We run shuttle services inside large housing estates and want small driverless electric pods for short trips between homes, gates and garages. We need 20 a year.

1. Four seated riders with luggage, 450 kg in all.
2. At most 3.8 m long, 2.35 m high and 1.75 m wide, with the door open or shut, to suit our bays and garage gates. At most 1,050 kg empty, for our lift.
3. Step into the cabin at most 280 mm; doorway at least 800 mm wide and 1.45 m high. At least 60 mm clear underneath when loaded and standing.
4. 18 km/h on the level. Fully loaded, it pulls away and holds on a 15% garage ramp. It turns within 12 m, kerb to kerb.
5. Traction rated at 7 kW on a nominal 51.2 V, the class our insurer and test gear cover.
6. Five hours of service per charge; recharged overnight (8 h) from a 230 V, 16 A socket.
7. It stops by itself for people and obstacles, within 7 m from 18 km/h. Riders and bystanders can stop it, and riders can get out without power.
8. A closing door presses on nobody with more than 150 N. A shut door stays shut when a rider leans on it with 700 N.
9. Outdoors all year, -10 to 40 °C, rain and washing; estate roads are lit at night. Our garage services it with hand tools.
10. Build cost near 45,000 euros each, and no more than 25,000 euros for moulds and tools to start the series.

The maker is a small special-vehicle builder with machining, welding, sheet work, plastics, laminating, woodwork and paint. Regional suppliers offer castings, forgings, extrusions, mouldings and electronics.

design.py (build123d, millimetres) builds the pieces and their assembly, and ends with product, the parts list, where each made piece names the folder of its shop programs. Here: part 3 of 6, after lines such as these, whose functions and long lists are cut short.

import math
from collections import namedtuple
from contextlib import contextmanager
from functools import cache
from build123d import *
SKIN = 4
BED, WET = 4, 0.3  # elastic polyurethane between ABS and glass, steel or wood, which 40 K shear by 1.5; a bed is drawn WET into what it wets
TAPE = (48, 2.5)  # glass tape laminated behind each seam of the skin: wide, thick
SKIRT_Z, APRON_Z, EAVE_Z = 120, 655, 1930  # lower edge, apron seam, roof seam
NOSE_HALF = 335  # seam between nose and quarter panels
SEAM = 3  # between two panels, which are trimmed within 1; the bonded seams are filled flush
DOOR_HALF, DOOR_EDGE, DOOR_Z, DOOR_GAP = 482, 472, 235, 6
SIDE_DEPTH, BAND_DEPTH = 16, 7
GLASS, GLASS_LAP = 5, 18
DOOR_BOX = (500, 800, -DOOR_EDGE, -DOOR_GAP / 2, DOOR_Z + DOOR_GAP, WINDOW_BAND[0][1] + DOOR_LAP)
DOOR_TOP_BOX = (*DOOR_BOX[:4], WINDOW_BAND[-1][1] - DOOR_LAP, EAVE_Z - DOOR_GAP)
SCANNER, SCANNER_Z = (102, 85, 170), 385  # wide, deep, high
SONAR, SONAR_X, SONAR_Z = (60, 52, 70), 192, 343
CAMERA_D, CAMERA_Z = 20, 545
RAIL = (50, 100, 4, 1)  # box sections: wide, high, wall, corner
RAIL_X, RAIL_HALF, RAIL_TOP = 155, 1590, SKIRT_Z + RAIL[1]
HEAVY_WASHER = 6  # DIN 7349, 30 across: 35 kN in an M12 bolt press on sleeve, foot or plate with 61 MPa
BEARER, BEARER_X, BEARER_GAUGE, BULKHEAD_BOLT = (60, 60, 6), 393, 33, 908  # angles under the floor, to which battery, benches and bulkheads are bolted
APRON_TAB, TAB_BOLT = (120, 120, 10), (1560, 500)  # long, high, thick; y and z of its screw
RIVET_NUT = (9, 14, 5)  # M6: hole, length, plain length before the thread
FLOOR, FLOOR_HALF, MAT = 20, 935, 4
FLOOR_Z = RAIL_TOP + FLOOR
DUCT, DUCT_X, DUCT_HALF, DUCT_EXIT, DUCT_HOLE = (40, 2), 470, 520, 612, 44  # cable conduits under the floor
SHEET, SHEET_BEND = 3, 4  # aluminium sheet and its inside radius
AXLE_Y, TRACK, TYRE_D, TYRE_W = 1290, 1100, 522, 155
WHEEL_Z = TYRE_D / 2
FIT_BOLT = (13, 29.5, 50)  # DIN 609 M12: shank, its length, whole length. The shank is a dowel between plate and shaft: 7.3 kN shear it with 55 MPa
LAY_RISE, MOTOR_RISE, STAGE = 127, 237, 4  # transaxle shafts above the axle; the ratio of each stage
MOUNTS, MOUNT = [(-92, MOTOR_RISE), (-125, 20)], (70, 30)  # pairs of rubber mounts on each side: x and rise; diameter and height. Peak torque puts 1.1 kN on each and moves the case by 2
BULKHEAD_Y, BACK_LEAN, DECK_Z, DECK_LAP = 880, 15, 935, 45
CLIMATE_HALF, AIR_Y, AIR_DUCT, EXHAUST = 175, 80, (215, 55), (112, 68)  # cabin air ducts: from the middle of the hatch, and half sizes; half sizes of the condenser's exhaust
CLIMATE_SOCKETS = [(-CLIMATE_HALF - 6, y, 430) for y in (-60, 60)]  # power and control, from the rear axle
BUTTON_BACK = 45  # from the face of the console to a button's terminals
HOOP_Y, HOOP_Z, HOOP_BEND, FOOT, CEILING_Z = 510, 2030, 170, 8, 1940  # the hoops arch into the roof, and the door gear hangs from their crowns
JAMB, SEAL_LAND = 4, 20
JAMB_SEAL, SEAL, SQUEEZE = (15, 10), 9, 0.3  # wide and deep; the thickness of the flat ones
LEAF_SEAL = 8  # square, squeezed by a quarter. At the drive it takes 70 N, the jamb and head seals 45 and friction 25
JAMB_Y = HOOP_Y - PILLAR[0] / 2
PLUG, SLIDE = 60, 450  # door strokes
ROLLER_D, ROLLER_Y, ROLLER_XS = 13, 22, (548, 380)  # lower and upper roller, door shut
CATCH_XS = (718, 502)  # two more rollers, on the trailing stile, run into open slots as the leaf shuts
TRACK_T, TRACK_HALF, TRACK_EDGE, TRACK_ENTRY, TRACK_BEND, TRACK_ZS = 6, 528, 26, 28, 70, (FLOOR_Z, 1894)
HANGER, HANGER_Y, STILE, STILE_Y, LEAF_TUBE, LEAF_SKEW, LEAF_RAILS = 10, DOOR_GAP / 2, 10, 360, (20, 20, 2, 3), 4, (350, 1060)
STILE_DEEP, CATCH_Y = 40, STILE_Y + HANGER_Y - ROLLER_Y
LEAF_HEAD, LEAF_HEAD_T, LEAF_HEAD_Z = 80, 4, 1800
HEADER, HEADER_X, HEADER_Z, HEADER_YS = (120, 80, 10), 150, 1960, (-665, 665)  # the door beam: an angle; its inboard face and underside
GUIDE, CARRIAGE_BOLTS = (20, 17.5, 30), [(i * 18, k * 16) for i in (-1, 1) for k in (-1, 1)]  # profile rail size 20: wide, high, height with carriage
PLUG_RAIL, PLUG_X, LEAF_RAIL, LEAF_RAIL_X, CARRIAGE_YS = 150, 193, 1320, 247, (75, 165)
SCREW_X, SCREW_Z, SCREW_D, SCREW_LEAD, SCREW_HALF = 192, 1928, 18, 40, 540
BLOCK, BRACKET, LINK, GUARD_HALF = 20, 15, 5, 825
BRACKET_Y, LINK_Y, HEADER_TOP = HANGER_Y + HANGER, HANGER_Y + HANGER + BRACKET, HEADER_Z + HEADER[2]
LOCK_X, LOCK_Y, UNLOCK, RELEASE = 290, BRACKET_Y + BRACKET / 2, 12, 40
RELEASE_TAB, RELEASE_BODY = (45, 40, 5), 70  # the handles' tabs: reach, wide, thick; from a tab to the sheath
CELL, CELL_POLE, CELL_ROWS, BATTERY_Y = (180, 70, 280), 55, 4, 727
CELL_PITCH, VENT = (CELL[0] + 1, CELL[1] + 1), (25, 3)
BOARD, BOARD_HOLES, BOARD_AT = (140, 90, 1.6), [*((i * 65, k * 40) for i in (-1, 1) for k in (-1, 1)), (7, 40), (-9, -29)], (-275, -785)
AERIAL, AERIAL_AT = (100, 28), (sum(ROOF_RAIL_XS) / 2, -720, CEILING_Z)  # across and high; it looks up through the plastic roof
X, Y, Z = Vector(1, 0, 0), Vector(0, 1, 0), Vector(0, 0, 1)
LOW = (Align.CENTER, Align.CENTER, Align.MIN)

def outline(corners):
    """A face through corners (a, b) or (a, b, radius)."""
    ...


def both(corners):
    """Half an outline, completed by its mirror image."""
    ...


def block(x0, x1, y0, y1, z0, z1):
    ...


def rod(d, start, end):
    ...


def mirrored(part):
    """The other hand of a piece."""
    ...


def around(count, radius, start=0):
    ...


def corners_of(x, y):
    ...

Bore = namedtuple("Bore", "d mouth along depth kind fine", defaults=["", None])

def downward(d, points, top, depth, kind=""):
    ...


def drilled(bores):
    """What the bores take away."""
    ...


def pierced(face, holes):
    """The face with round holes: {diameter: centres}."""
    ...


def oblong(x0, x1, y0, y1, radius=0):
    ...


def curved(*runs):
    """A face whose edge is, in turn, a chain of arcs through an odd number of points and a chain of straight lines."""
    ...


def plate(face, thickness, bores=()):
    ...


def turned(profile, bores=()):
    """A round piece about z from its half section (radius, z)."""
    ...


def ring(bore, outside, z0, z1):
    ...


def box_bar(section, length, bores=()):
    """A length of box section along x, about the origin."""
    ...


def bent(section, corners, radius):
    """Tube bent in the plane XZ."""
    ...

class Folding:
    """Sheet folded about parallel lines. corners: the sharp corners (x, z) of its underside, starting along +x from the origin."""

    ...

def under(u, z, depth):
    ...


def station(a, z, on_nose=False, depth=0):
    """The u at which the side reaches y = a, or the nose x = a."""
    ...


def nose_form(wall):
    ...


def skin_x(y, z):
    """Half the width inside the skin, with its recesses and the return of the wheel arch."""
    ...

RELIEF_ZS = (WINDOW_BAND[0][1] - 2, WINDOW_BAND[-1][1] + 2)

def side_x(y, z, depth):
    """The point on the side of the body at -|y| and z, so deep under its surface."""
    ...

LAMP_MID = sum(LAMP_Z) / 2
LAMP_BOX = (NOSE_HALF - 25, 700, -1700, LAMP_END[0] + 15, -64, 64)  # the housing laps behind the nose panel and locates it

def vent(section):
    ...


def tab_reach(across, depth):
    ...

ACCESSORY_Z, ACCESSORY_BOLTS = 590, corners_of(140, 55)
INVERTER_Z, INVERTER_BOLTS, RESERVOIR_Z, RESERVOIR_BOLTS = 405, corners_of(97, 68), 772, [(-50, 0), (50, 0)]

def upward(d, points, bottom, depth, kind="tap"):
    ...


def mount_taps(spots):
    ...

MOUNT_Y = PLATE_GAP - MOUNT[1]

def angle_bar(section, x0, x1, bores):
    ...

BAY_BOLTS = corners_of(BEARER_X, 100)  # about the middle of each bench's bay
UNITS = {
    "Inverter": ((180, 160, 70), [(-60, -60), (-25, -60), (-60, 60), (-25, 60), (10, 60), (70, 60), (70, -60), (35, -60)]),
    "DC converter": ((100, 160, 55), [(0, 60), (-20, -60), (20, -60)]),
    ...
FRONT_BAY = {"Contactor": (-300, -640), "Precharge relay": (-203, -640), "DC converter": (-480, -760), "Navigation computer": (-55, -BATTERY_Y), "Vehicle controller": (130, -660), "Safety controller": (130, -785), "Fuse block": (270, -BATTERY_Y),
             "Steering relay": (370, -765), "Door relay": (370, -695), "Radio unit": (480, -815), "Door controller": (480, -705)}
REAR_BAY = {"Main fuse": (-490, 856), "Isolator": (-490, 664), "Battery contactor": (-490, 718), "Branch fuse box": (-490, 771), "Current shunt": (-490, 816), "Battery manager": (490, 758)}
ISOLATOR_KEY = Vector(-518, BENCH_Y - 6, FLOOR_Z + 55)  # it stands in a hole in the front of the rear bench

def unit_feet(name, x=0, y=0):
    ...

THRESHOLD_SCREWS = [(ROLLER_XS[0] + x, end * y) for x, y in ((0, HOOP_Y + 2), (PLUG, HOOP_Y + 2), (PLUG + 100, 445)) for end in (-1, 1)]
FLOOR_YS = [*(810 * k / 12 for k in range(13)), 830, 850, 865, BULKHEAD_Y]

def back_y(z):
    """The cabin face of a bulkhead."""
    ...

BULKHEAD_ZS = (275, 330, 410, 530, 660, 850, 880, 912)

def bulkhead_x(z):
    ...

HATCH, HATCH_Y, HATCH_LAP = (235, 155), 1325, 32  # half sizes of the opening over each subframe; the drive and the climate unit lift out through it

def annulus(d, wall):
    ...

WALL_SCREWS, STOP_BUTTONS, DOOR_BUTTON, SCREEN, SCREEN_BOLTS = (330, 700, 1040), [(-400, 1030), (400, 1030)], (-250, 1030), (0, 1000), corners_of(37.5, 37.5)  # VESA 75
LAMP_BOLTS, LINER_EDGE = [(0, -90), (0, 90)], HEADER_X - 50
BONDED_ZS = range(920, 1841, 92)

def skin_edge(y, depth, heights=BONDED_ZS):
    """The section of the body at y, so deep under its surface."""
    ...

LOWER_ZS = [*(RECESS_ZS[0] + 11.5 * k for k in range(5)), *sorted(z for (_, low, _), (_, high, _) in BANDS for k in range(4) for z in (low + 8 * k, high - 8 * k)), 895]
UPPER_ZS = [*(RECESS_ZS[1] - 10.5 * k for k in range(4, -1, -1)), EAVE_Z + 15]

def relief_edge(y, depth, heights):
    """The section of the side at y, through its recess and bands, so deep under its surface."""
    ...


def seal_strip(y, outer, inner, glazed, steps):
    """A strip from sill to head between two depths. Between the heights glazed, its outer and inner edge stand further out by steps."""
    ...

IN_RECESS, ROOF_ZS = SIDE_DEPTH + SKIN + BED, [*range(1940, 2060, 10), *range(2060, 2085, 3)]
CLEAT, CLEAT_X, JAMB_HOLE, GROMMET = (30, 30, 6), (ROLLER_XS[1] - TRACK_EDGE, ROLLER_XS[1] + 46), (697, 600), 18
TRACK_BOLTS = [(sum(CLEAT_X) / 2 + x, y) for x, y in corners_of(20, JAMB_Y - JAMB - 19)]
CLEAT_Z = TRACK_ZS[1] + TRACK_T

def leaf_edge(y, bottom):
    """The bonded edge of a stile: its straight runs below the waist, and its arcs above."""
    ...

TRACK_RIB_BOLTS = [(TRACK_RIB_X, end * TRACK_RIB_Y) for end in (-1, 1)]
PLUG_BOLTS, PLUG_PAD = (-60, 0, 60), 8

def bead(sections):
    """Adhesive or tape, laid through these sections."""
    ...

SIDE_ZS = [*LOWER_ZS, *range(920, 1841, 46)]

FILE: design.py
def pillar_bead(corners, heights):
    """Up the side of the body; corners: its section as y and depth behind the skin."""
    return bead([[(x, -y, up) for y, depth in corners for x, up in relief_edge(y, SKIN + depth, [z])] for z in heights])


@cache
def make_jamb_bed_a():
    near, far = JAMB_Y - JAMB, DOOR_HALF + GLASS_LAP - 1
    return pillar_bead([(near, -WET), (far, -WET), (far, BED), (JAMB_Y - WET, BED + 4), (JAMB_Y - WET, BED + WET), (near, BED + WET)], [262, *SIDE_ZS, *UPPER_ZS[:-1], *ROOF_ZS[:-3]])


def make_jamb_bed_b():
    return mirrored(make_jamb_bed_a())


@cache
def make_wall_bed_a():
    """Bonds the centre panel to the jamb's face, behind its seam with the quarter panel."""
    near, far, face = DOOR_HALF - 22, DOOR_HALF + 1.5, JAMB_Y - JAMB + WET
    return pillar_bead([(near, -WET), (far, -WET), (far, BED + 1), (face, BED + 1), (face, BED + 4), (near, BED)], [262, *SIDE_ZS, *UPPER_ZS[:-2]])


def make_wall_bed_b():
    return mirrored(make_wall_bed_a())


def leaf_bed(y, bottom):
    """On the edge of a stile; across the window it is thicker and reaches the pane."""
    low, high = DOOR_BOX[5] + 6, DOOR_TOP_BOX[4]
    spans = ((BONDED_ZS[0], low, SIDE_DEPTH + SKIN), (low, high, SIDE_DEPTH - BED), (high, BONDED_ZS[-1], SIDE_DEPTH + SKIN))
    waist, window, head = (skin_edge(y - HANGER / 2, depth - WET, [z0 + (z1 - z0) * k / 6 for k in range(7)]) for z0, z1, depth in spans)
    lines, arcs = leaf_edge(y, bottom)
    return plate(curved(waist, [], window, [], head, [], arcs[::-1], lines[::-1] + relief_edge(y - HANGER / 2, SKIN - WET, [bottom, *LOWER_ZS])), HANGER)


def make_hanger_bed():
    return leaf_bed(HANGER_Y + HANGER, SHOE_ZS[0] + SHOE)


def make_stile_bed():
    return leaf_bed(STILE_Y + STILE, SHOE_ZS[0])


def make_floor_bed():
    wall = lambda y, z: skin_x(abs(y), z) if abs(y) > 800 else side_x(y, z, SKIN).X
    inner = lambda y: wall(min(abs(y), BULKHEAD_Y), FLOOR_Z - FLOOR / 2) - BED * (1 + (abs(y) > 840)) - WET
    ys = [*(810 * k / 24 for k in range(24)), *FLOOR_YS[12:]]
    return bead([[(inner(y), y, RAIL_TOP), *((wall(y, z) + WET, y, z) for z in (RAIL_TOP, DOOR_Z)), (inner(y), y, DOOR_Z)] for y in (*(-y for y in ys[:0:-1]), *ys)])


def make_tab_bed():
    _, high, thick = APRON_TAB
    root = tab_reach(thick, BED + WET)
    return bead([[(root, y, 0), (tab_reach(0, -WET), y, 0), (tab_reach(thick, -WET), y, thick), (root, y, thick)] for y in (3 - high / 2, high / 2 - 3)])


@cache
def make_bulkhead_bed_a():
    """A fillet on the cabin side, which shuts the wheel arch off."""
    def section(z):
        y, inner = back_y(z) + WET, min(bulkhead_x(z) - 14, 600 if z < BULKHEAD_ZS[0] else 562 if z > 900 else 800)
        return [(inner, -y, z), (skin_x(y, z) + WET, -y, z), (skin_x(y - 16, z) + WET, 16 - y, z), (inner, 6 - y, z)]

    return bead([section(z) for z in sorted({FLOOR_Z, 258, 300, 370, 470, 600, 750, 865, 896, DECK_Z, *BULKHEAD_ZS})])


def make_bulkhead_bed_b():
    return mirrored(make_bulkhead_bed_a())


def level_with(u, z, depth):
    """The point so deep under the surface that lies at height z."""
    height = z
    for _ in range(4):
        height += z - under(u, height, depth).Z
    return under(u, height, depth)


def make_deck_bed():
    """A fillet all round the deck: it carries nose and quarter panels, and seals the cabin."""
    top = DECK_Z + SHEET - WET
    last = station(-back_y(DECK_Z), top, depth=SKIN)
    return bead([[level_with(last * k / 48, top + rise, SKIN + depth) for rise, depth in ((0, -WET), (14, -WET), (10, 7), (0, 16))] for k in range(-48, 49)])


def eave_tape(u0, u1, count):
    half = TAPE[0] / 2 * math.cos(math.radians(35))
    section = [(-half, -WET), (0, -WET), (half, -WET), (half, TAPE[1]), (0, TAPE[1]), (-half, TAPE[1])]
    return bead([[level_with(u0 + (u1 - u0) * k / count, EAVE_Z + rise, SKIN + depth) for rise, depth in section] for k in range(count + 1)])


def make_eave_tape():
    last = station(-JAMB_Y - 22, EAVE_Z)
    return eave_tape(-last, last, 96)


def make_wall_tape():
    return eave_tape(station(26 - DOOR_HALF, EAVE_Z), station(DOOR_HALF - 26, EAVE_Z), 20)


@cache
def make_nose_tape_a():
    with BuildPart() as tape:
        add(nose_form(SKIN).translate(Vector(1, -1, 0) * (WET / 2)))
        add(block(NOSE_HALF - TAPE[0] / 2, NOSE_HALF + TAPE[0] / 2, -1720, -1120, DECK_Z + 20, EAVE_Z - 22), mode=Mode.INTERSECT)
        add(nose_form(SKIN).translate(Vector(-0.8, 0.8, -0.4) * TAPE[1]), mode=Mode.SUBTRACT)
    return tape.part


def make_nose_tape_b():
    return mirrored(make_nose_tape_a())


def seam(point, heights, *taped):
    """Sealer in the gap between two panels, with tape behind it at the heights taped. point: from the way across the seam, the height and the depth."""
    gap, half = SEAM / 2 + WET, TAPE[0] / 2
    fill = [(-gap, 0), (gap, 0), (gap, SKIN + WET), (-gap, SKIN + WET)]
    tape = [*((a, SKIN - WET) for a in (-half, 0, half)), *((a, SKIN + TAPE[1]) for a in (half, 0, -half))]
    with BuildPart() as run:
        for section, zs in ((fill, heights), *((tape, zs) for zs in taped)):
            add(bead([[point(a, z, depth) for a, depth in section] for z in zs]))
    return run.part


def on_nose_seam(across, z, depth):
    return under(station(NOSE_HALF + SEAM / 2 + across, z, True, depth), z, depth)


def on_side_seam(across, z, depth):
    y = DOOR_HALF - SEAM / 2 + across
    (x, up), = relief_edge(y, depth, [z])
    return x, -y, up


SKIRT_TAPE = (SKIRT_Z + 2, RAIL_TOP - 1)


@cache
def make_nose_seam_a():
    return seam(on_nose_seam, [APRON_Z, *range(845, EAVE_Z - 10, 15), EAVE_Z - SEAM], (APRON_Z + 2, LAMP_MID + LAMP_BOX[4] - 1), range(842, DECK_Z - 2, 15))


def make_nose_seam_b():
    return mirrored(make_nose_seam_a())


@cache
def make_wall_seam_a():
    return seam(on_side_seam, [SKIRT_Z, *SIDE_ZS, *UPPER_ZS[:-1], EAVE_Z - SEAM], SKIRT_TAPE)


def make_wall_seam_b():
    return mirrored(make_wall_seam_a())


@cache
def make_sill_seam_a():
    return seam(on_side_seam, (SKIRT_Z, DOOR_Z), SKIRT_TAPE)


def make_sill_seam_b():
    return mirrored(make_sill_seam_a())


def make_eave_seam():
    """All round the roof, from one side of the door to the other."""
    first, last, count = station(DOOR_HALF, EAVE_Z), 32 + station(-DOOR_HALF, EAVE_Z), 240
    section = [(WET, 0), (WET, SKIN), (-SEAM - WET, SKIN), (-SEAM - WET, 0)]
    return bead([[level_with(first + (last - first) * k / count, EAVE_Z + rise, depth) for rise, depth in section] for k in range(count + 1)])


# ---------------------------------------------------------------- door
def roller_ways(level, wide):
    """The slots of the lower (0) or upper (1) guide: for each leaf a slanted start, a bend and the straight, and the slant alone for its catch."""
    slant, ways = PLUG / math.tan(math.radians(TRACK_ENTRY)), []
    for end in (-1, 1):
        with BuildLine(mode=Mode.PRIVATE) as way:
            FilletPolyline([(ROLLER_XS[level] + x, end * (ROLLER_Y + y)) for x, y in ((0, 0), (PLUG, slant), (PLUG, SLIDE))], radius=TRACK_BEND)
        with BuildSketch(mode=Mode.PRIVATE) as catch:
            SlotCenterPoint((CATCH_XS[level] + PLUG / 3, end * (CATCH_Y + slant / 3)), (CATCH_XS[level], end * CATCH_Y), wide)
        ways += [Face(way.wire().offset_2d(wide / 2)), catch.face()]
    return ways


def guide_blank(level, half, screws):
    with BuildSketch() as blank:
        add(outline([*half, *((x, -y, radius) for x, y, radius in reversed(half))]))
        add(roller_ways(level, ROLLER_D + 0.6), mode=Mode.SUBTRACT)
    return pierced(blank.face(), {6.4: screws})


def threshold_blank():
    inner, neck, outer, ear = ROLLER_XS[0] - TRACK_EDGE, ROLLER_XS[0] + PLUG + TRACK_EDGE, CATCH_XS[0] + 18, DOOR_EDGE - 12
    return guide_blank(0, [(inner, TRACK_HALF, 5), (neck, TRACK_HALF, 5), (neck, ear, 5), (outer - 4, ear, 5), (outer + 4, CATCH_Y - 40, 50)], THRESHOLD_SCREWS)


def make_threshold():
    return plate(threshold_blank(), TRACK_T)


def door_track_blank():
    inner, outer, end = ROLLER_XS[1] - TRACK_EDGE, CATCH_XS[1] + 22, JAMB_Y - JAMB - 1
    return guide_blank(1, [(inner, end, 5), (outer - 40, end, 5), (outer, CATCH_Y + 10, 20)], TRACK_BOLTS + TRACK_RIB_BOLTS)


def make_door_track():
    return plate(door_track_blank(), TRACK_T)


SHOE, ROLLER_H, ROLLER_STUD, HANGER_ARM_Z = 10, 9, 5, 1775
SHOE_ZS = (FLOOR_Z + ROLLER_H + 1, TRACK_ZS[1] + TRACK_T - ROLLER_H - 1 - SHOE)
CARRIAGE_Z, CARRIER = HEADER_Z - GUIDE[2], 15
LINK_BOLTS = [(SCREW_X + x, SCREW_Z - 40) for x in (-12, 12)]
HANGER_X, HANGER_KNEE, BRACKET_FOOT = SCREW_X + 36, 60, LINK_BOLTS[0][1] - 12  # the inboard end of a hanger's arm, and its bevel; a bracket's edge under the screw
HANGER_BOLTS = [(HANGER_X + x, SHOE_ZS[1] - z) for x, z in ((15, 18), (55, 18), (45, 57))]
HANGER_BORES = downward(8, HANGER_BOLTS, HANGER, HANGER, "tap")
BRACKET_BORES = [*downward(9, HANGER_BOLTS, BRACKET, BRACKET), *downward(6, LINK_BOLTS, BRACKET, BRACKET, "tap"), Bore(ROLLER_STUD, Vector(LOCK_X, HEADER_TOP, BRACKET / 2), -Y, SHOE + 2, "blind")]


def bracket_blank():
    """It hangs from the carrier, inboard of the track, and takes the drive link, the lock's roller and the leaf."""
    top, low, neck, horn = CARRIAGE_Z + 8, HANGER_BOLTS[-1][1] - 15, CLEAT_X[0] - PLUG - 6, 15
    knee, arm = HANGER_ARM_Z + HANGER_KNEE, BRACKET_FOOT + 24
    inboard = [(LOCK_X - horn, HEADER_TOP), (LOCK_X - horn, top), (SCREW_X + 29, top), (SCREW_X + 25, arm), (SCREW_X - 24, arm), (SCREW_X - 24, BRACKET_FOOT), (HANGER_X, BRACKET_FOOT), (HANGER_X, knee)]
    outboard = [(HANGER_X + knee - low, low), (neck + 10, low, 8), (neck + 10, BRACKET_FOOT), (neck, BRACKET_FOOT + 10), (neck, CLEAT_Z + 12), (LOCK_X + horn, top), (LOCK_X + horn, HEADER_TOP)]
    return outline(inboard + outboard)


def make_leaf_bracket():
    return plate(bracket_blank(), BRACKET, BRACKET_BORES)


def hanger_blank():
    """The leading stile of a leaf, with its arms to the bracket and to the rollers."""
    y, arm, foot = HANGER_Y + HANGER, HANGER_ARM_Z, SHOE_ZS[0] + SHOE
    lines, arcs = leaf_edge(y, foot)
    inner = skin_edge(y, IN_RECESS + 46, range(920, 1661, 185))
    head = [(555, SHOE_ZS[1]), (HANGER_X, SHOE_ZS[1]), (HANGER_X, arm + HANGER_KNEE), (HANGER_X + HANGER_KNEE, arm), (540, arm), (565, arm - 40)]
    toe = [(inner[0][0], foot + 65), (660, foot + 40), (ROLLER_XS[0] - 20, foot + 22), (ROLLER_XS[0] - 20, foot)]
    return curved(arcs, head, inner[::-1], toe + lines)


def make_leaf_hanger():
    return plate(hanger_blank(), HANGER, HANGER_BORES)


STILE_PLAY, STILE_RAMP = 1, 5  # under the track, to which the stile's head is dressed at fitting; its lead-in


def stile_blank():
    """The trailing stile spans between its two catches. Shut, its head stands close under the track, so that the leaf cannot rock out of the lower catch."""
    y, top, crown = STILE_Y + STILE, SHOE_ZS[1] + SHOE, TRACK_ZS[1] - STILE_PLAY
    lines, arcs = leaf_edge(y, SHOE_ZS[0])
    inner = skin_edge(y, IN_RECESS + STILE_DEEP)
    head = [(CATCH_XS[1] + 30, top - 22), (CATCH_XS[1] + 30, crown), (CATCH_XS[1] - 15 + STILE_RAMP, crown), (CATCH_XS[1] - 15, top), (CATCH_XS[1] - 15, top - 22)]
    return curved(arcs, head, inner[::-1], [(inner[0][0], 340), (CATCH_XS[0] - 15, 290), (CATCH_XS[0] - 15, SHOE_ZS[0]), *lines])


def make_leaf_stile():
    return plate(stile_blank(), STILE)


def leaf_seal_blank():
    return seal_strip(0, SKIN / 2, SKIN / 2 + LEAF_SEAL, RELIEF_ZS, (0, 0))


def make_leaf_seal():
    return plate(leaf_seal_blank(), LEAF_SEAL)


LEAF_SPAN = STILE_Y - HANGER_Y - HANGER
LEAF_RAIL_LONG = LEAF_SPAN / math.cos(math.radians(LEAF_SKEW))
LEAF_RAIL_BORES = [Bore(4, Z * (-LEAF_TUBE[0] / 2), Z, 4)]


def make_leaf_rail():
    with BuildPart() as rail:
        add(box_bar(LEAF_TUBE, LEAF_RAIL_LONG + 20, LEAF_RAIL_BORES))
        for end in (-1, 1):
            split(bisect_by=Plane((end * LEAF_RAIL_LONG / 2, 0, 0), z_dir=Vector(1, -math.tan(math.radians(LEAF_SKEW)), 0) * end), keep=Keep.BOTTOM)
    return rail.part


def leaf_head_blank():
    return oblong(-LEAF_SPAN / 2, LEAF_SPAN / 2, -LEAF_HEAD / 2, LEAF_HEAD / 2)


def make_leaf_head():
    return plate(leaf_head_blank(), LEAF_HEAD_T)


CARRIER_BOLTS = [(x, centre + y) for centre in CARRIAGE_YS for y, x in CARRIAGE_BOLTS]
CARRIER_BORES = downward(5.5, CARRIER_BOLTS, CARRIER, CARRIER)


def carrier_blank():
    root, tip = LINK_Y, CARRIAGE_YS[-1] + 28
    return outline([(-25, root), (35, root), (35, root + 10), (25, root + 30), (25, tip, 5), (-25, tip, 5)])


def make_leaf_carrier():
    return plate(carrier_blank(), CARRIER, CARRIER_BORES)


SHOE_BORES = downward(ROLLER_STUD, [(0, ROLLER_Y)], SHOE, SHOE, "tap")


def shoe_blank():
    return oblong(-15, 15, HANGER_Y, ROLLER_Y + 11, 3)


def make_roller_shoe():
    return plate(shoe_blank(), SHOE, SHOE_BORES)


def make_track_roller():
    return turned([(0, -ROLLER_H - 0.5), (ROLLER_D / 2, -ROLLER_H - 0.5), (ROLLER_D / 2, -0.5), (5, -0.5), (5, 0), (ROLLER_STUD / 2, 0), (ROLLER_STUD / 2, SHOE), (0, SHOE)])


NUT_BOLTS, NUT_FLANGE = [(-18, 0), (18, 0)], 6
LINK_BORES = downward(4, [(SCREW_X + x, SCREW_Z) for x, _ in NUT_BOLTS], LINK, LINK, "tap")


def link_blank():
    with BuildSketch() as blank:
        add(oblong(SCREW_X - 25, SCREW_X + 25, LINK_BOLTS[0][1] - 10, SCREW_Z + 12, 3))
        with Locations((SCREW_X, SCREW_Z + 15)):
            SlotCenterToCenter(30, 26.4, rotation=90, mode=Mode.SUBTRACT)
    return pierced(blank.face(), {6.6: LINK_BOLTS})


def make_drive_link():
    return plate(link_blank(), LINK, LINK_BORES)


BLOCK_HALF, BLOCK_BOLT, DRIVE_Y, SWITCH_YS, SWITCH_Z = 28, 21, 615, (-LINK_Y - 2, LINK_Y + 2, LINK_Y + 2 + SLIDE), SCREW_Z - 18  # switches: each leaf shut, and open
BLOCK_YS = (-SCREW_HALF - BLOCK / 2, SCREW_HALF + BLOCK / 2, DRIVE_Y + BLOCK / 2)
RAIL_BOLTS, GUARD_BOLTS = range(-600, 601, 120), range(-600, 601, 400)
SWITCH_PITCH = 1  # M8 x 1 barrel, IEC 60947-5-2
LOCK_PINS, LOCK_BOLTS = (216, 261), [(x + 179, y) for x, y in corners_of(11, 57)]
# The beam's own x is the vehicle's y; its own y runs outward from its inboard face, its z down from its top
HEADER_BORES = [
    *upward(5, [(y, LEAF_RAIL_X - HEADER_X) for y in RAIL_BOLTS], 0, HEADER[2]),
    *upward(5.5, [(end * HOOP_Y + y, PLUG_X + x - HEADER_X) for end in (-1, 1) for x, y in CARRIAGE_BOLTS] + [(y, SCREW_X + k * BLOCK_BOLT - HEADER_X) for y in BLOCK_YS for k in (-1, 1)], 0, HEADER[2], ""),
    *upward(6, [(0, x - HEADER_X) for x in LOCK_PINS], 0, HEADER[2]), *upward(5, [(y, x - HEADER_X) for x, y in LOCK_BOLTS], 0, HEADER[2]),
    *(Bore(d, Vector(y, 0, HEADER_TOP - SWITCH_Z), Y, HEADER[2], "tap", fine) for d, ys, fine in ((8, SWITCH_YS, SWITCH_PITCH), (5, GUARD_BOLTS, None)) for y in ys)]


def make_door_beam():
    return angle_bar(HEADER, *HEADER_YS, HEADER_BORES)

# Brackets and hangers pass the guard at 3 and 4, which admits no finger
GUARD_X, GUARD_Z = HANGER_X - 4, BRACKET_FOOT - 3 - SHEET
GUARD_WIDE, HEAD_PAD = GUARD_X - HEADER_X + SHEET, 8
GUARD_FOLD = Folding([(0, 0), (GUARD_WIDE, 0), (GUARD_WIDE, SWITCH_Z + 12 - GUARD_Z)])


def screw_guard_blank():
    """Keeps fingers and hair from the lead screw and its motor; its notches pass the end switches."""
    row = GUARD_FOLD.length - 12
    with BuildSketch() as blank:
        add(oblong(0, GUARD_FOLD.length, -GUARD_HALF, GUARD_HALF, 6))
        add([oblong(row - 10, row + 20, -y - 9, 9 - y, 3) for y in SWITCH_YS], mode=Mode.SUBTRACT)
    return pierced(blank.face(), {5.5: [(row, y) for y in GUARD_BOLTS]})


def make_screw_guard():
    return GUARD_FOLD.fold(screw_guard_blank())


def make_head_pad():
    """It covers the guard's whole underside and its corner."""
    back = -GUARD_WIDE - HEAD_PAD
    with BuildPart() as pad:
        with BuildSketch(Plane.XZ):
            add(outline([(back, -HEAD_PAD, 10), (0, -HEAD_PAD, 6), (0, 0), (-GUARD_WIDE, 0), (-GUARD_WIDE, 27), (back, 27, 6)]))
        extrude(amount=GUARD_HALF, both=True)
    return pad.part


BLOCK_TOP = HEADER_Z - SCREW_Z
BLOCK_BORES = [Bore(5, Vector(k * BLOCK_BOLT, BLOCK_TOP, BLOCK / 2), -Y, 11, "blind") for k in (-1, 1)]
BEARING = (12, 28, 8)  # 6001
BEARING_SEAT = BEARING[1] - 0.02  # N7
BLOCK_PASSAGE, DRIVE_BOSS, DRIVE_BOLTS = 24, 32, around(4, 22)


def block_outline():
    return oblong(-BLOCK_HALF, BLOCK_HALF, -BLOCK_HALF, BLOCK_TOP, 2)


def seated_block(holes, seat, depth):
    with BuildPart() as part:
        add(plate(pierced(block_outline(), holes), BLOCK, BLOCK_BORES))
        add(turned([(0, BLOCK - depth), (seat / 2, BLOCK - depth), (seat / 2, BLOCK - 0.8), (seat / 2 + 0.8, BLOCK), (0, BLOCK)]), mode=Mode.SUBTRACT)
    return part.part


def make_bearing_block():
    return seated_block({BLOCK_PASSAGE: [(0, 0)]}, BEARING_SEAT, BEARING[2])


def make_motor_block():
    return seated_block({5.5: DRIVE_BOLTS}, DRIVE_BOSS, BLOCK)


def make_bearing_inner_ring():
    return ring(BEARING[0], 17.1, 0, BEARING[2])


def make_bearing_outer_ring():
    return ring(17.2, BEARING[1], 0, BEARING[2])


def make_lead_screw():
    r, half, journal = SCREW_D / 2, SCREW_HALF, (BEARING[0] + 0.008) / 2
    return turned([(0, -half - 10), (journal - 0.5, -half - 10), (journal, -half - 9.5), (journal, -half), (8, -half), (8, 2 - half), (r, 3 - half), (r, half - 3), (8, half - 2), (8, half), (journal, half), (journal, half + 51.5), (journal - 0.5, half + 52), (0, half + 52)])


def make_lead_nut():
    return turned([(SCREW_D / 2 + 0.05, -15), (13, -15), (13, 0), (23, 0), (23, NUT_FLANGE), (13, NUT_FLANGE), (13, 16), (SCREW_D / 2 + 0.05, 16)], downward(4.5, NUT_BOLTS, NUT_FLANGE, NUT_FLANGE))


def make_shaft_coupling():
    return ring(12, 28, 0, 42)


DRIVE_BORES, DRIVE_LONG = downward(5, DRIVE_BOLTS, 0, 12, "tap"), 155


def make_door_motor():
    with BuildPart() as motor:
        add(turned([(0, -DRIVE_LONG), (20, -DRIVE_LONG), (20, -142), (26, -142), (26, -50), (28, -50), (28, 0), (DRIVE_BOSS / 2 - 0.03, 0), (DRIVE_BOSS / 2 - 0.03, 4), (6.03, 4), (6.03, -9.95), (12.05, -9.95), (12.05, -20.05), (0, -20.05)], DRIVE_BORES))
    return motor.part


def make_door_motor_shaft():
    return turned([(0, -20), (12, -20), (12, -10), (6, -10), (6, 39.5), (5.5, 40), (0, 40)])


def rail_section(play=0.0):
    half, high = GUIDE[0] / 2 + play, GUIDE[1] + play
    return outline(both([(half, 0), (half, 6), (half - 2.7, 8), (half - 2.7, 11 - play), (half, 13 - play), (half, high)]))


RAIL_SEAT = 9


def profile_rail(length, bolts):
    with BuildPart() as rail:
        extrude(Plane.YZ * rail_section(), length / 2, both=True)
        spots = [(x, 0) for x in bolts]
        add(drilled(downward(6, spots, GUIDE[1], GUIDE[1]) + downward(9.5, spots, GUIDE[1], GUIDE[1] - RAIL_SEAT)), mode=Mode.SUBTRACT)
    return rail.part


def make_plug_rail():
    return profile_rail(PLUG_RAIL, PLUG_BOLTS)


def make_leaf_guide():
    return profile_rail(LEAF_RAIL, RAIL_BOLTS)


CARRIAGE_BORES = downward(5, CARRIAGE_BOLTS, GUIDE[2], 7, "tap")


@cache
def make_carriage():
    with BuildPart() as carriage:
        add([block(-25.25, 25.25, -22, 22, 4.6, GUIDE[2]), block(-38.75, 38.75, -21, 21, 4.6, GUIDE[2] - 1)])
        extrude(Plane.YZ * rail_section(0.04), 40, both=True, mode=Mode.SUBTRACT)
        add(drilled(CARRIAGE_BORES), mode=Mode.SUBTRACT)
    return carriage.part


SWITCH_TAIL, SWITCH_REACH = 24, SCREW_X - 25 - HEADER_X - 1.5  # its face stands 1.5 off the drive link


def make_end_switch(reach=SWITCH_REACH):
    return turned([(0, -reach), (4, -reach), (4, 0), (7, 0), (7, 4), (4, 4), (4, SWITCH_TAIL), (0, SWITCH_TAIL)])


# ---------------------------------------------------------------- door lock
LOCK_T, LOCK_HALF, LOCK_WASHER, LOCK_RISE = 6, 42, 1.6, 32  # the slide: thick, half wide; what it runs on; solenoid and cables above the beam
LOCK_TIP, LOCK_LUG, LOCK_BACK = LOCK_X + RELEASE + 10, 185, 95  # x of the slide's two ends, and of the flange that stops the sheaths
HOOK, WEDGE, CABLE_Y, LOCK_SWITCH_Y, LOCK_REACH = 4, LOCK_Y + 14, 32, LOCK_BOLTS[-1][1], 24  # a hook reaches so far past its roller's middle; the wedge's half width
SOLENOID, SOLENOID_NOSE, PULL_ROD, FERRULE = (38, 60), 14, LOCK_LUG + LOCK_T + 10 - LOCK_BACK, 25
LOCK_HIGH, LOCK_FRONT = LOCK_RISE + 22, LOCK_LUG + LOCK_T + 1.5 + LOCK_REACH
SLIDE_FOLD = Folding([(0, 0), (LOCK_TIP - LOCK_LUG, 0), (LOCK_TIP - LOCK_LUG, LOCK_RISE + 12)], LOCK_T, 2 * LOCK_T)
LOCK_FOLD = Folding([(0, 0), (LOCK_HIGH, 0), (LOCK_HIGH, LOCK_FRONT - LOCK_BACK), (0, LOCK_FRONT - LOCK_BACK)])
SLIDE_BORES = [Bore(7, Vector(LOCK_TIP - LOCK_LUG, y, LOCK_RISE - LOCK_WASHER), -X, LOCK_T) for y in (-CABLE_Y, 0, CABLE_Y)]
LOCK_BORES = [Bore(8, Vector(LOCK_HIGH - LOCK_RISE, LOCK_SWITCH_Y, LOCK_FRONT - LOCK_BACK), -Z, SHEET, "tap", SWITCH_PITCH)]


def lock_slide_blank():
    """Wedge, stem, two hooks with ramps by which the closing leaves push it aside, and the lug. The hooks stand square to the leaves' way, so no push on a leaf moves it."""
    roller, r, end = LOCK_TIP - LOCK_X, ROLLER_D / 2, SLIDE_FOLD.length
    stem, hook, floor, row = LOCK_Y - r - 1, LOCK_Y + r + 0.5, roller + r + 1, SLIDE_FOLD.flat(1, LOCK_TIP - LOCK_LUG, LOCK_RISE - LOCK_WASHER)
    half = [(0, WEDGE, 2), (4, WEDGE), (roller - UNLOCK - 6, stem), (floor, stem, 3), (floor, hook, 3), (roller - HOOK, hook), (roller - HOOK, hook + 3), (floor, LOCK_HALF),
            (row - 10, LOCK_HALF), (row - 10, LOCK_SWITCH_Y + 9, 3), (end, LOCK_SWITCH_Y + 9, 3)]
    with BuildSketch() as blank:
        add(outline([*half, *((c[0], -c[1], *c[2:]) for c in reversed(half))]))
        with Locations((LOCK_TIP - (sum(LOCK_PINS) + RELEASE) / 2, 0)):
            SlotCenterToCenter(LOCK_PINS[1] - LOCK_PINS[0] + RELEASE, 8.3, mode=Mode.SUBTRACT)
    return blank.face()


def make_lock_slide():
    return SLIDE_FOLD.fold(lock_slide_blank(), SLIDE_BORES)


def lock_bracket_blank():
    """One flange holds the solenoid and stops both sheaths; the other holds the switch that sees the slide home."""
    row, half = LOCK_HIGH - LOCK_RISE, LOCK_SWITCH_Y + 13
    along = lambda x: LOCK_FOLD.flat(1, LOCK_HIGH, x - LOCK_BACK)
    with BuildSketch() as blank:
        add(oblong(0, LOCK_FOLD.length, -half, half, 5))
        add(oblong(along(LOCK_LUG - RELEASE - 3), LOCK_FOLD.length + 10, -LOCK_HALF - 2, LOCK_HALF + 2, 3), mode=Mode.SUBTRACT)
    return pierced(blank.face(), {22.3: [(row, 0)], 8.3: [(row, -CABLE_Y), (row, CABLE_Y)], 5.5: [(along(x), y) for x, y in LOCK_BOLTS]})


def make_lock_bracket():
    return LOCK_FOLD.fold(lock_bracket_blank(), LOCK_BORES)


def make_shoulder_screw():
    with BuildPart() as screw:
        add(turned([(0, -11), (3, -11), (3, 0), (3.99, 0), (3.99, 8), (6.5, 8), (6.5, 13.5), (0, 13.5)]))
        add(hexagon(4, 10, 14), mode=Mode.SUBTRACT)
    return screw.part


def make_slide_washer():
    return ring(8.4, 16, 0, LOCK_WASHER)


def make_lock_solenoid():
    r, long = SOLENOID[0] / 2, SOLENOID[1]
    return turned([(3.05, -SOLENOID_NOSE), (11, -SOLENOID_NOSE), (11, 0), (r, 0), (r, long, 2), (0, long), (0, long - 10), (8.05, long - 10), (8.05, 0), (3.05, 0)])


def make_lock_plunger():
    core = SOLENOID[1] - 10 - UNLOCK
    return turned([(0, -PULL_ROD), (3, -PULL_ROD), (3, 0), (8, 0), (8, core), (0, core)])


def make_lock_spring():
    return ring(11.8, 14, 0, LOCK_LUG - LOCK_BACK - SOLENOID_NOSE)


def make_cable_end():
    """The sheath's threaded ferrule, and the wire with its stud. The lug runs free along the wire when the solenoid or the other cable pulls."""
    return turned([(0, -PULL_ROD), (3, -PULL_ROD), (3, 30 - PULL_ROD), (1, 33 - PULL_ROD), (1, -14), (4, -14), (4, 0), (7, 0), (7, 5), (4.5, 5), (4.5, FERRULE), (0, FERRULE)])


# ---------------------------------------------------------------- battery and electrics
CELL_TOP, POLE_Z = SHEET + CELL[2], CELL[2] + 8
HOLD_DOWN, PACKER, LID_SEAL, LID_GAP = (600, 60, 20), 6, 6, 4  # the lid seats on the hold-downs and squeezes its seal by a third
PACK = (CELL_ROWS * CELL_PITCH[0] + 2, CELL_ROWS * CELL_PITCH[1] + 13, CELL_TOP + HOLD_DOWN[1] - LID_GAP)  # the welded case: long inside, wide outside, high
TRAY_FOLD = Folding([(0, 0), (PACK[1] / 2, 0), (PACK[1] / 2, PACK[2])])
TRAY_LIP = 50
TRAY_END_FOLD = Folding([(0, 0), (TRAY_LIP, 0), (TRAY_LIP, PACK[2]), (0, PACK[2])])
PACK_END = PACK[0] / 2 + TRAY_LIP
LID_BOLTS = [(side * (PACK_END - 22), y) for side in (-1, 1) for y in (-130, -50, 50, 130)]
LEAD_Y, LEAD_Z, LEAD_HOLE, VENT_Z = (CELL_ROWS - 1) / 2 * CELL_PITCH[1], SHEET + POLE_Z + 7, 32.3, 304
BUSHING, TAP_FUSE, TAP_TAG = (32, 22, 1.2), 32, 0.8  # wall bushings: thread, length, flange; a fused tap: long, and its tag thick


def battery_tray_blank():
    return oblong(0, TRAY_FOLD.length, -PACK[0] / 2, PACK[0] / 2)


def make_battery_tray():
    """One wall and half the bottom."""
    return TRAY_FOLD.fold(battery_tray_blank())


def tray_end_blank():
    up = lambda z: TRAY_END_FOLD.flat(1, TRAY_LIP, z)
    with BuildSketch() as blank:
        add(oblong(0, TRAY_END_FOLD.length, -PACK[1] / 2, PACK[1] / 2, 3))
        SlotCenterToCenter(2 * (PACK_END - BEARER_X), VENT[0] + 1, mode=Mode.SUBTRACT)
    return pierced(blank.face(), {
        9: [(PACK_END - x, y) for x, y in BAY_BOLTS[2:]], 6.6: [(TRAY_END_FOLD.length - PACK_END + x, y) for x, y in LID_BOLTS if x > 0],
        LEAD_HOLE: [(up(LEAD_Z), side * LEAD_Y) for side in (-1, 1)], VENT[0] + 0.1: [(up(VENT_Z), 0)]})


def make_battery_tray_end():
    return TRAY_END_FOLD.fold(tray_end_blank())


def make_vent_hose():
    """Leads gas from a cell out under the floor."""
    return bent(annulus(*VENT), [(PACK[0] / 2 - 6, FLOOR_Z + VENT_Z), (BEARER_X, FLOOR_Z + VENT_Z), (BEARER_X, RAIL_TOP - 30)], VENT[0])


def hold_down_blank():
    """A bar under the lid that bears on two rows of cells."""
    return oblong(-HOLD_DOWN[0] / 2, HOLD_DOWN[0] / 2, 0, HOLD_DOWN[1], 3)


def make_hold_down():
    return plate(hold_down_blank(), HOLD_DOWN[2])


def battery_lid_blank():
    return pierced(oblong(-PACK_END, PACK_END, -PACK[1] / 2 - 2, PACK[1] / 2 + 2, 6), {6.6: LID_BOLTS})


def make_battery_lid():
    return plate(battery_lid_blank(), SHEET)


def lid_seal_blank():
    x, y = PACK[0] / 2, PACK[1] / 2
    with BuildSketch() as blank:
        add(oblong(-x - 18, x + 18, -y - 2, y + 2, 6))
        add(oblong(-x, x, 10 - y, y - 10, 3), mode=Mode.SUBTRACT)
    return blank.face()


def make_lid_seal():
    return plate(lid_seal_blank(), LID_SEAL)


def make_lid_spacer():
    return ring(6.4, 14, 0, LID_GAP)


def cell_packer_blank():
    return oblong(5 - PACK[0] / 2, PACK[0] / 2 - 5, 15, CELL_TOP - 20, 3)


def make_cell_packer():
    return plate(cell_packer_blank(), PACKER)


CELL_BORES = downward(8, [(-CELL_POLE, 0), (CELL_POLE, 0)], POLE_Z, 16, "tap")


def make_battery_cell():
    with BuildPart() as cell:
        extrude(oblong(-CELL[0] / 2, CELL[0] / 2, -CELL[1] / 2, CELL[1] / 2, 4), CELL[2])
        add([rod(26, (x, 0, CELL[2]), (x, 0, POLE_Z)) for x in (-CELL_POLE, CELL_POLE)] + [rod(20, Z * CELL[2], Z * (CELL[2] + 4))])
        add(drilled(CELL_BORES), mode=Mode.SUBTRACT)
    return cell.part


def bus_bar_blank():
    half = CELL_PITCH[1] / 2
    return pierced(oblong(-half - 15, half + 15, -15, 15, 5), {9: [(-half, 0), (half, 0)]})


def make_bus_bar():
    return plate(bus_bar_blank(), SHEET)


def make_cable_lug():
    with BuildPart() as lug:
        add(plate(pierced(oblong(-11, 24, -11, 11, 4), {8.4: [(0, 0)]}), SHEET))
        add(rod(14, (20, 0, 7), (48, 0, 7)))
    return lug.part


def wall_bushing(inside):
    """Its flange and gasket lie inside the case, its nut outside."""
    r, long, flange = BUSHING[0] / 2, *BUSHING[1:]
    return turned([(r + 4, -flange), (r + 4, 0), (r, 0), (r, 12), (r - 4, 14), (r - 4, long), *inside])


def make_pack_bushing():
    """It shrouds the outer end of a lug's barrel, and seals on the lead."""
    return wall_bushing([(6, BUSHING[1]), (6, 14), (7.5, 14), (7.5, -BUSHING[2])])


def make_tap_connector():
    return wall_bushing([(0, BUSHING[1]), (0, -BUSHING[2])])


def make_bushing_nut():
    return make_nut(BUSHING[0], 6, 38)


def make_tap_fuse():
    with BuildPart() as tap:
        add(plate(pierced(oblong(-7.5, 16, -7.5, 7.5, 5), {8.4: [(0, 0)]}), TAP_TAG))
        add(rod(5.5, (12, 0, 3), (TAP_FUSE, 0, 3)))
    return tap.part


EAR, SOCKET, DECK_PLATE, STANDOFF = 3, 12, 6, 10
FINNED = ("DC converter", "Navigation computer", "Charger")


def make_unit(name):
    """A bought electrical unit: a case on a foot plate, with keyed sockets on its lid."""
    (wide, deep, high), sockets = UNITS[name]
    with BuildPart() as unit:
        add(plate(pierced(oblong(-wide / 2 - 14, wide / 2 + 14, -deep / 2, deep / 2, 3), {9 if wide > 200 else 5.5: unit_feet(name)}), EAR))
        extrude(oblong(-wide / 2, wide / 2, 1 - deep / 2, deep / 2 - 1, 6), high)
        if name in FINNED:
            with Locations((0, 0, high)), GridLocations(12, 0, int(wide / 12) - 1, 1):
                Box(3, deep - 76, SOCKET, align=LOW)
        with Locations(*((x, y, high) for x, y in sockets)):
            Cylinder(9, SOCKET, align=LOW)
    return unit.part


def make_inverter():
    """It stands in outside air on the front subframe, under two fans: 300 W of loss warm it by 40 K."""
    high, fin, fan = UNITS["Inverter"][0][2], 30, 80
    with BuildPart() as unit:
        add(make_unit("Inverter"))
        with Locations((0, 0, high)), GridLocations(0, 7.6, 1, 11):
            Box(2 * fan + 10, 2, fin, align=LOW)
        with Locations((0, 0, high + fin)), GridLocations(fan + 2, 0, 2, 1):
            Box(fan, fan, 25, align=LOW)
            Cylinder(fan / 2 - 3, 25, align=LOW, mode=Mode.SUBTRACT)
            Cylinder(17, 25, align=LOW)
    return unit.part


def make_roof_aerial():
    return turned([(0, 0), (AERIAL[0] / 2, 0), (AERIAL[0] / 2, AERIAL[1], 12), (0, AERIAL[1])])


def make_isolator():
    key = ISOLATOR_KEY - Vector(*REAR_BAY["Isolator"], FLOOR_Z)
    with BuildPart() as switch:
        add([make_unit("Isolator"), rod(12, (key.X, 0, key.Z), key + Y * 20), rod(30, key + Y * 16, key + Y * 30), block(key.X - 14, key.X + 14, key.Y, key.Y + 18, key.Z - 4, key.Z + 4)])
    return switch.part


EQUIPMENT_BORES = [*downward(5, [foot for name, spot in FRONT_BAY.items() for foot in unit_feet(name, *spot)], DECK_PLATE, DECK_PLATE, "tap"),
                   *downward(3, [(BOARD_AT[0] + x, BOARD_AT[1] + y) for x, y in BOARD_HOLES], DECK_PLATE, DECK_PLATE, "tap")]


def equipment_blank():
    return pierced(oblong(-552, 552, -BATTERY_Y - 146, 147 - BATTERY_Y, 8), {9: [(x, y - BATTERY_Y) for x, y in BAY_BOLTS], 48: [(side * DUCT_X, -DUCT_EXIT) for side in (-1, 1)]})


def make_equipment_plate():
    return plate(equipment_blank(), DECK_PLATE, EQUIPMENT_BORES)


def make_interlock_board():
    return plate(pierced(oblong(-BOARD[0] / 2, BOARD[0] / 2, -BOARD[1] / 2, BOARD[1] / 2), {3.2: BOARD_HOLES}), BOARD[2])


STANDOFF_BORES = downward(3, [(0, 0)], STANDOFF, 7, "tap")


def make_standoff():
    with BuildPart() as post:
        add([hexagon(5.5, 0, STANDOFF), rod(3, Z * -5, Z * 0)])
        add(drilled(STANDOFF_BORES), mode=Mode.SUBTRACT)
    return post.part


def make_blanking_plug():
    with BuildPart() as plug:
        add([rod(20, Z * -10, Z * 0), hexagon(24, 0, 5)])
    return plug.part


def make_cable_gland():
    with BuildPart() as gland:
        add([make_blanking_plug(), hexagon(24, 9, 19), turned([(0, 5), (11, 5), (11, 26, 3), (0, 26)])])
        add(rod(12, Z * -10, Z * 26), mode=Mode.SUBTRACT)
    return gland.part


def make_gland_nut():
    return make_nut(20, 6, 26)


AUX, AUX_POSTS, AUX_POST, CHOCK, TERMINAL_FUSE = (229, 138, 208), [(90, 45), (-90, 45)], 6, (220, 14, 10), 18
FUSE_REACH, FUSE_STUD = 40, 34  # the fuse stands on a bar beside the plus post, round a stud that is insulated from that bar
AUX_BORES = downward(6, AUX_POSTS, AUX[2] + AUX_POST, 12, "tap")
STRAP_FOLD = Folding([(x + RAIL_X + 15, z) for x, z in both([(-RAIL_X - 15, 0), (-AUX[0] / 2 - 21, 0), (-AUX[0] / 2 - 6, AUX[2])])])


def make_auxiliary_battery():
    with BuildPart() as battery:
        extrude(oblong(-AUX[0] / 2, AUX[0] / 2, -AUX[1] / 2, AUX[1] / 2, 8), AUX[2])
        add([rod(18, (*post, AUX[2]), (*post, AUX[2] + AUX_POST)) for post in AUX_POSTS])
        add(drilled(AUX_BORES), mode=Mode.SUBTRACT)
    return battery.part


def make_fuse_bar():
    return plate(pierced(oblong(-FUSE_REACH - 11, 13, -11, 11, 4), {6.4: [(-FUSE_REACH, 0)], 12: [(0, 0)]}), SHEET)


def make_fuse_stud():
    return turned([(0, -7), (6, -7), (6, -3), (3, -3), (3, FUSE_STUD), (0, FUSE_STUD)])


def make_fuse_insulator():
    with BuildPart() as bush:
        add(turned([(0, -10), (11, -10), (11, 0), (6, 0), (6, SHEET), (4.1, SHEET), (4.1, TERMINAL_FUSE), (0, TERMINAL_FUSE)]))
        add(make_fuse_stud(), mode=Mode.SUBTRACT)
    return bush.part


def make_terminal_fuse():
    return plate(pierced(oblong(-11, 11, -11, 11, 2), {8.4: [(0, 0)]}), TERMINAL_FUSE)


RING_LUG = 2


def make_ring_lug():
    with BuildPart() as lug:
        add(plate(pierced(oblong(-7, 16, -7, 7, 3), {6.4: [(0, 0)]}), RING_LUG))
        add(rod(8, (13, 0, 4.5), (28, 0, 4.5)))
    return lug.part


def chock_blank():
    return oblong(-CHOCK[0] / 2, CHOCK[0] / 2, -CHOCK[1] / 2, CHOCK[1] / 2, 2)


def make_battery_chock():
    return plate(chock_blank(), CHOCK[2])


def strap_blank():
    return pierced(oblong(0, STRAP_FOLD.length, -25, 25, 4), {7: [(15, 0), (STRAP_FOLD.length - 15, 0)]})


def make_battery_strap():
    return STRAP_FOLD.fold(strap_blank())


BRAKE_PORTS = (40, 65, 90, 115)


def make_brake_actuator():
    with BuildPart() as unit:
        add(plate(pierced(oblong(-154, 154, -67, 67, 5), {9: ACCESSORY_BOLTS}), EAR))
        add([block(-25, 25, -50, 50, EAR, 100), rod(80, (-125, -5, 50), (-25, -5, 50)), rod(44, (25, -10, 50), (128, -10, 50)), block(30, 125, -36, -20, 38, 62)])  # gearbox, motor, tandem cylinder, ports
        add([block(35, 120, 8, 55, 25, 80), rod(14, (80, 55, 52), (80, 66, 52))])  # feed chamber
    return unit.part


def make_brake_reservoir():
    """Its cap lies just under the front hatch."""
    with BuildPart() as tank:
        add(plate(pierced(oblong(-62, 62, -14, 14, 4), {6.6: RESERVOIR_BOLTS}), EAR))
        extrude(oblong(-38, 38, -14, 90, 8), 56)
        add([rod(40, (0, 90, 28), (0, 110, 28)), rod(12, (0, -26, 28), (0, -14, 28))])
    return tank.part


CLIMATE_MOUNTS = [Vector(x, y, MOTOR_RISE) for x, y in corners_of(-MOUNTS[0][0], MOUNT_Y)]
CLIMATE_BORES = mount_taps(CLIMATE_MOUNTS)


def air_duct(more, y=0):
    return -AIR_DUCT[0] - more, AIR_DUCT[0] + more, y - AIR_DUCT[1] - more, y + AIR_DUCT[1] + more


def duct_seal_blank():
    with BuildSketch() as blank:
        add(oblong(*air_duct(12), 5))
        add(oblong(*air_duct(0), 2), mode=Mode.SUBTRACT)
    return blank.face()


def make_duct_seal():
    return plate(duct_seal_blank(), SEAL)


def make_climate_unit():
    """Cabin air goes round by the two ducts on top; the return duct draws in 120 m3/h of fresh air as well, high above the arch liners.
    Condenser air comes in from both wheel arches and leaves downward through the undertray."""
    top, bottom, (x, y) = DECK_Z - WHEEL_Z - 3, SKIRT_Z + 6 - WHEEL_Z, EXHAUST
    with BuildPart() as unit:
        add([block(-CLIMATE_HALF, CLIMATE_HALF, -MOUNT_Y, MOUNT_Y, 20, 560), block(-x - 3, x + 3, -y - 3, y + 3, bottom, 20)])
        back, supply = (HATCH_Y - AXLE_Y + k * AIR_Y for k in (-1, 1))
        add(block(*air_duct(14, back)[:3], air_duct(14, supply)[3], 560, top))
        add([block(*air_duct(0, middle), 566, top) for middle in (back, supply)], mode=Mode.SUBTRACT)
        add([block(-HATCH[0], HATCH[0], back - 45, back + 45, z, z + 10) for z in range(582, 650, 16)], mode=Mode.SUBTRACT)  # fresh air
        add([block(-x, x, -y, y, bottom, 60), *drilled(CLIMATE_BORES)], mode=Mode.SUBTRACT)
        add([block(side * (CLIMATE_HALF - 6), side * CLIMATE_HALF, -y, y, z, z + 14) for side in (-1, 1) for z in range(150, 400, 20)], mode=Mode.SUBTRACT)  # louvres
        add([rod(16, mouth, (-CLIMATE_HALF, *mouth[1:])) for mouth in CLIMATE_SOCKETS])
    return unit.part


# ---------------------------------------------------------------- sensors and controls
SENSOR_Y, SENSOR_TOE = 1642, RAIL_HALF  # the bracket's face, and the edge of its foot
SENSOR_FOLD = Folding([(0, 0), (SENSOR_Y - SENSOR_TOE, 0), (SENSOR_Y - SENSOR_TOE, CAMERA_Z + 30 - RAIL_TOP)])
SENSOR_BOLTS = (-200, 0, 200)
SENSORS = [("Laser scanner", 0, SCANNER_Z, corners_of(35, 60)), ("Range sensor", SONAR_X, SONAR_Z, around(2, 22)), ("Range sensor", -SONAR_X, SONAR_Z, around(2, 22)), ("Camera", 0, CAMERA_Z, around(2, 15))]
SENSOR_BORES = {name: upward(4, bolts, 0, 10) for name, _, _, bolts in SENSORS}
BUMPER_BORES = downward(RIVET_NUT[0], [(x, -12) for x in SENSOR_BOLTS], RAIL[1] / 2, RAIL[2]) + vent(RAIL)


def sensor_bracket_blank():
    up = lambda z: SENSOR_FOLD.flat(1, SENSOR_Y - SENSOR_TOE, z - RAIL_TOP)
    half = [(0, 235), (up(SONAR_Z + 50), 235, 20), (SENSOR_FOLD.length, 45, 15)]
    return pierced(outline([*half, *((c[0], -c[1], *c[2:]) for c in reversed(half))]), {
        6.6: [(RAIL[0] / 2 - 12, x) for x in SENSOR_BOLTS], 4.5: [(up(z + b), x + a) for _, x, z, bolts in SENSORS for a, b in bolts], 26: [(up(SCANNER_Z), 0)], 22: [(up(SONAR_Z), side * SONAR_X) for side in (-1, 1)], 14: [(up(CAMERA_Z), 0)]})


def make_sensor_bracket():
    return SENSOR_FOLD.fold(sensor_bracket_blank())


SCAN_SLOT, SOUNDER_SOCKET = (5, 58), (0, -38, 16)


def make_laser_scanner():
    wide, deep, high = SCANNER
    with BuildPart() as scanner:
        extrude(Plane.XZ * outline(both([(wide / 2, 0), (wide / 2, deep, 22)])), high / 2, both=True)
        fillet(scanner.edges().filter_by(Plane.XZ).filter_by(lambda edge: edge.center().Z > 1), 5)
        add([block(-60, 60, *SCAN_SLOT, 20, 120), *drilled(SENSOR_BORES["Laser scanner"])], mode=Mode.SUBTRACT)
    return scanner.part


def make_scanner_window():
    with BuildPart() as window:
        extrude(Plane.XZ.offset(-SCAN_SLOT[0]) * outline(both([(SCANNER[0] / 2 - 1, 20), (SCANNER[0] / 2 - 1, SCANNER[1] - 2, 36)])), SCAN_SLOT[1] - SCAN_SLOT[0], dir=Y)
    return window.part


def sonar_case(deep):
    return plate(oblong(-SONAR[0] / 2, SONAR[0] / 2, -SONAR[2] / 2, SONAR[2] / 2, 7), deep, SENSOR_BORES["Range sensor"])


def make_range_sensor():
    deep = SONAR[1]
    with BuildPart() as sensor:
        add(sonar_case(deep))
        add(rod(42, Z * (deep - 3), Z * deep), mode=Mode.SUBTRACT)
    return sensor.part


# At the rear, the inlet and a stop button for bystanders take the range sensors' places
def make_charging_inlet():
    deep = SONAR[1]
    with BuildPart() as inlet:
        add([sonar_case(deep), turned([(0, deep), (24, deep), (24, deep + 8, 3), (0, deep + 8)]), block(-12, 12, 21, 32, deep, deep + 7)])  # flap and its hinge
    return inlet.part


def make_stop_station():
    with BuildPart() as station:
        add([sonar_case(44), turned([(0, 44), (14.75, 44), (14.75, 54), (10, 54), (10, 62), (20, 62), (20, 75, 3), (0, 80)])])
    return station.part


def make_sounder():
    with BuildPart() as horn:
        add(plate(pierced(oblong(-62, 62, -14, 14, 4), {6.6: RESERVOIR_BOLTS}), EAR))
        add(turned([(0, EAR), (30, EAR), (30, 30), (38, 56), (35, 56), (24, 32), (12, 32), (10, 50, 4), (0, 50)]))
        add(rod(14, (0, -28, 16), SOUNDER_SOCKET))
    return horn.part


def make_camera():
    with BuildPart() as camera:
        add(plate(oblong(-21, 21, -18, 18, 4), 32, SENSOR_BORES["Camera"]))
        add(turned([(0, 32), (CAMERA_D / 2 - 0.5, 32), (CAMERA_D / 2 - 0.5, 56), (7, 56), (0, 58)]))
    return camera.part


SCREEN_BORES, CABIN_LAMP_BORES = upward(4, SCREEN_BOLTS, 0, 10), upward(4, LAMP_BOLTS, 0, 10)


def make_touch_screen():
    with BuildPart() as screen:
        add(plate(oblong(-150, 150, -95, 95, 10), 28, SCREEN_BORES))
        add(block(-135, 135, -70, 82, 27, 28), mode=Mode.SUBTRACT)
    return screen.part


def make_cabin_lamp():
    with BuildPart() as lamp:
        add(plate(oblong(-50, 50, -150, 150, 40), 18, CABIN_LAMP_BORES))
        fillet(lamp.edges().group_by(Axis.Z)[-1], 6)
    return lamp.part


def make_stop_button():
    return turned([(0, -BUTTON_BACK), (10, -BUTTON_BACK), (10, -14), (11, -14), (11, 0), (14.75, 0), (14.75, 11), (10, 11), (10, 20), (20, 20), (20, 34, 3), (0, 39)])


def make_door_button():
    return turned([(0, -BUTTON_BACK), (10, -BUTTON_BACK), (10, -14), (11, -14), (11, 0), (14.75, 0), (14.75, 10), (11.5, 11), (11.5, 9), (0, 9)])


def make_release_handle():
    with BuildPart() as handle:
        add(turned([(0, -RELEASE_BODY), (7, -RELEASE_BODY), (7, -14), (11, -14), (11, 0), (15, 0), (15, 4), (5, 6), (5, 26), (0, 26)]))
        add(rod(14, (-28, 0, 26), (28, 0, 26)))
    return handle.part


def make_button_nut():
    return ring(22, 30, 0, 6)


# ---------------------------------------------------------------- fasteners
ACROSS_FLATS = {3: 5.5, 4: 7, 5: 8, 6: 10, 8: 13, 10: 16, 12: 18, 14: 21, 20: 30}


def hexagon(flats, z0, z1):
    with BuildPart() as prism:
        with BuildSketch(Plane.XY.offset(z0)):
            RegularPolygon(flats / 2, 6, major_radius=False)
        extrude(amount=z1 - z0)
    return prism.part


def make_cap_screw(d, length):
    head, key = {3: (5.5, 2.5), 4: (7, 3), 5: (8.5, 4), 6: (10, 5), 8: (13, 6), 10: (16, 8)}[d]
    with BuildPart() as screw:
        add([rod(d, Z * -length, Z * 0), rod(head, Z * 0, Z * d)])
        add(hexagon(key, d / 2, d), mode=Mode.SUBTRACT)
    return screw.part


def make_button_screw(d, length):
    with BuildPart() as screw:
        add(turned([(0, -length), (d / 2, -length), (d / 2, 0), (0.875 * d, 0), (0.875 * d, 0.1 * d), (0.7 * d, 0.35 * d), (0.4 * d, 0.55 * d), (0, 0.55 * d)]))
        add(hexagon(d * 2 / 3, 0.2 * d, d), mode=Mode.SUBTRACT)
    return screw.part


def make_bolt(d, length):
    with BuildPart() as bolt:
        add([rod(d, Z * -length, Z * 0), hexagon(ACROSS_FLATS[d], 0, {6: 4, 8: 5.3, 10: 6.4, 12: 7.5}[d])])
    return bolt.part


def make_fit_bolt():
    shank, plain, length = FIT_BOLT
    with BuildPart() as bolt:
        add([make_bolt(12, length), turned([(0, -plain), (6, -plain), (shank / 2, 1 - plain), (shank / 2, 0), (0, 0)])])
    return bolt.part


def make_heavy_washer():
    return ring(13.2, 30, 0, HEAVY_WASHER)


def make_nut(d, high, flats=None, collar=0):
    with BuildPart() as nut:
        add(hexagon(flats or ACROSS_FLATS[d], 0, high))
        if collar:
            add(rod(0.9 * ACROSS_FLATS[d], Z * high, Z * (high + collar)))
        add(rod(d, Z * 0, Z * (high + collar)), mode=Mode.SUBTRACT)
    return nut.part


def make_lock_nut(d):
    return make_nut(d, {6: 5.2, 8: 6.8, 10: 8.4, 12: 10.8}[d], collar=0.3 * d)


def make_rivet_nut():
    d, length, plain = RIVET_NUT
    return turned([(3.4, 0), (d / 2, 0), (d / 2, 0.5 - length), (d / 2 - 0.5, -length), (3, -length), (3, -plain), (3.4, -plain)])
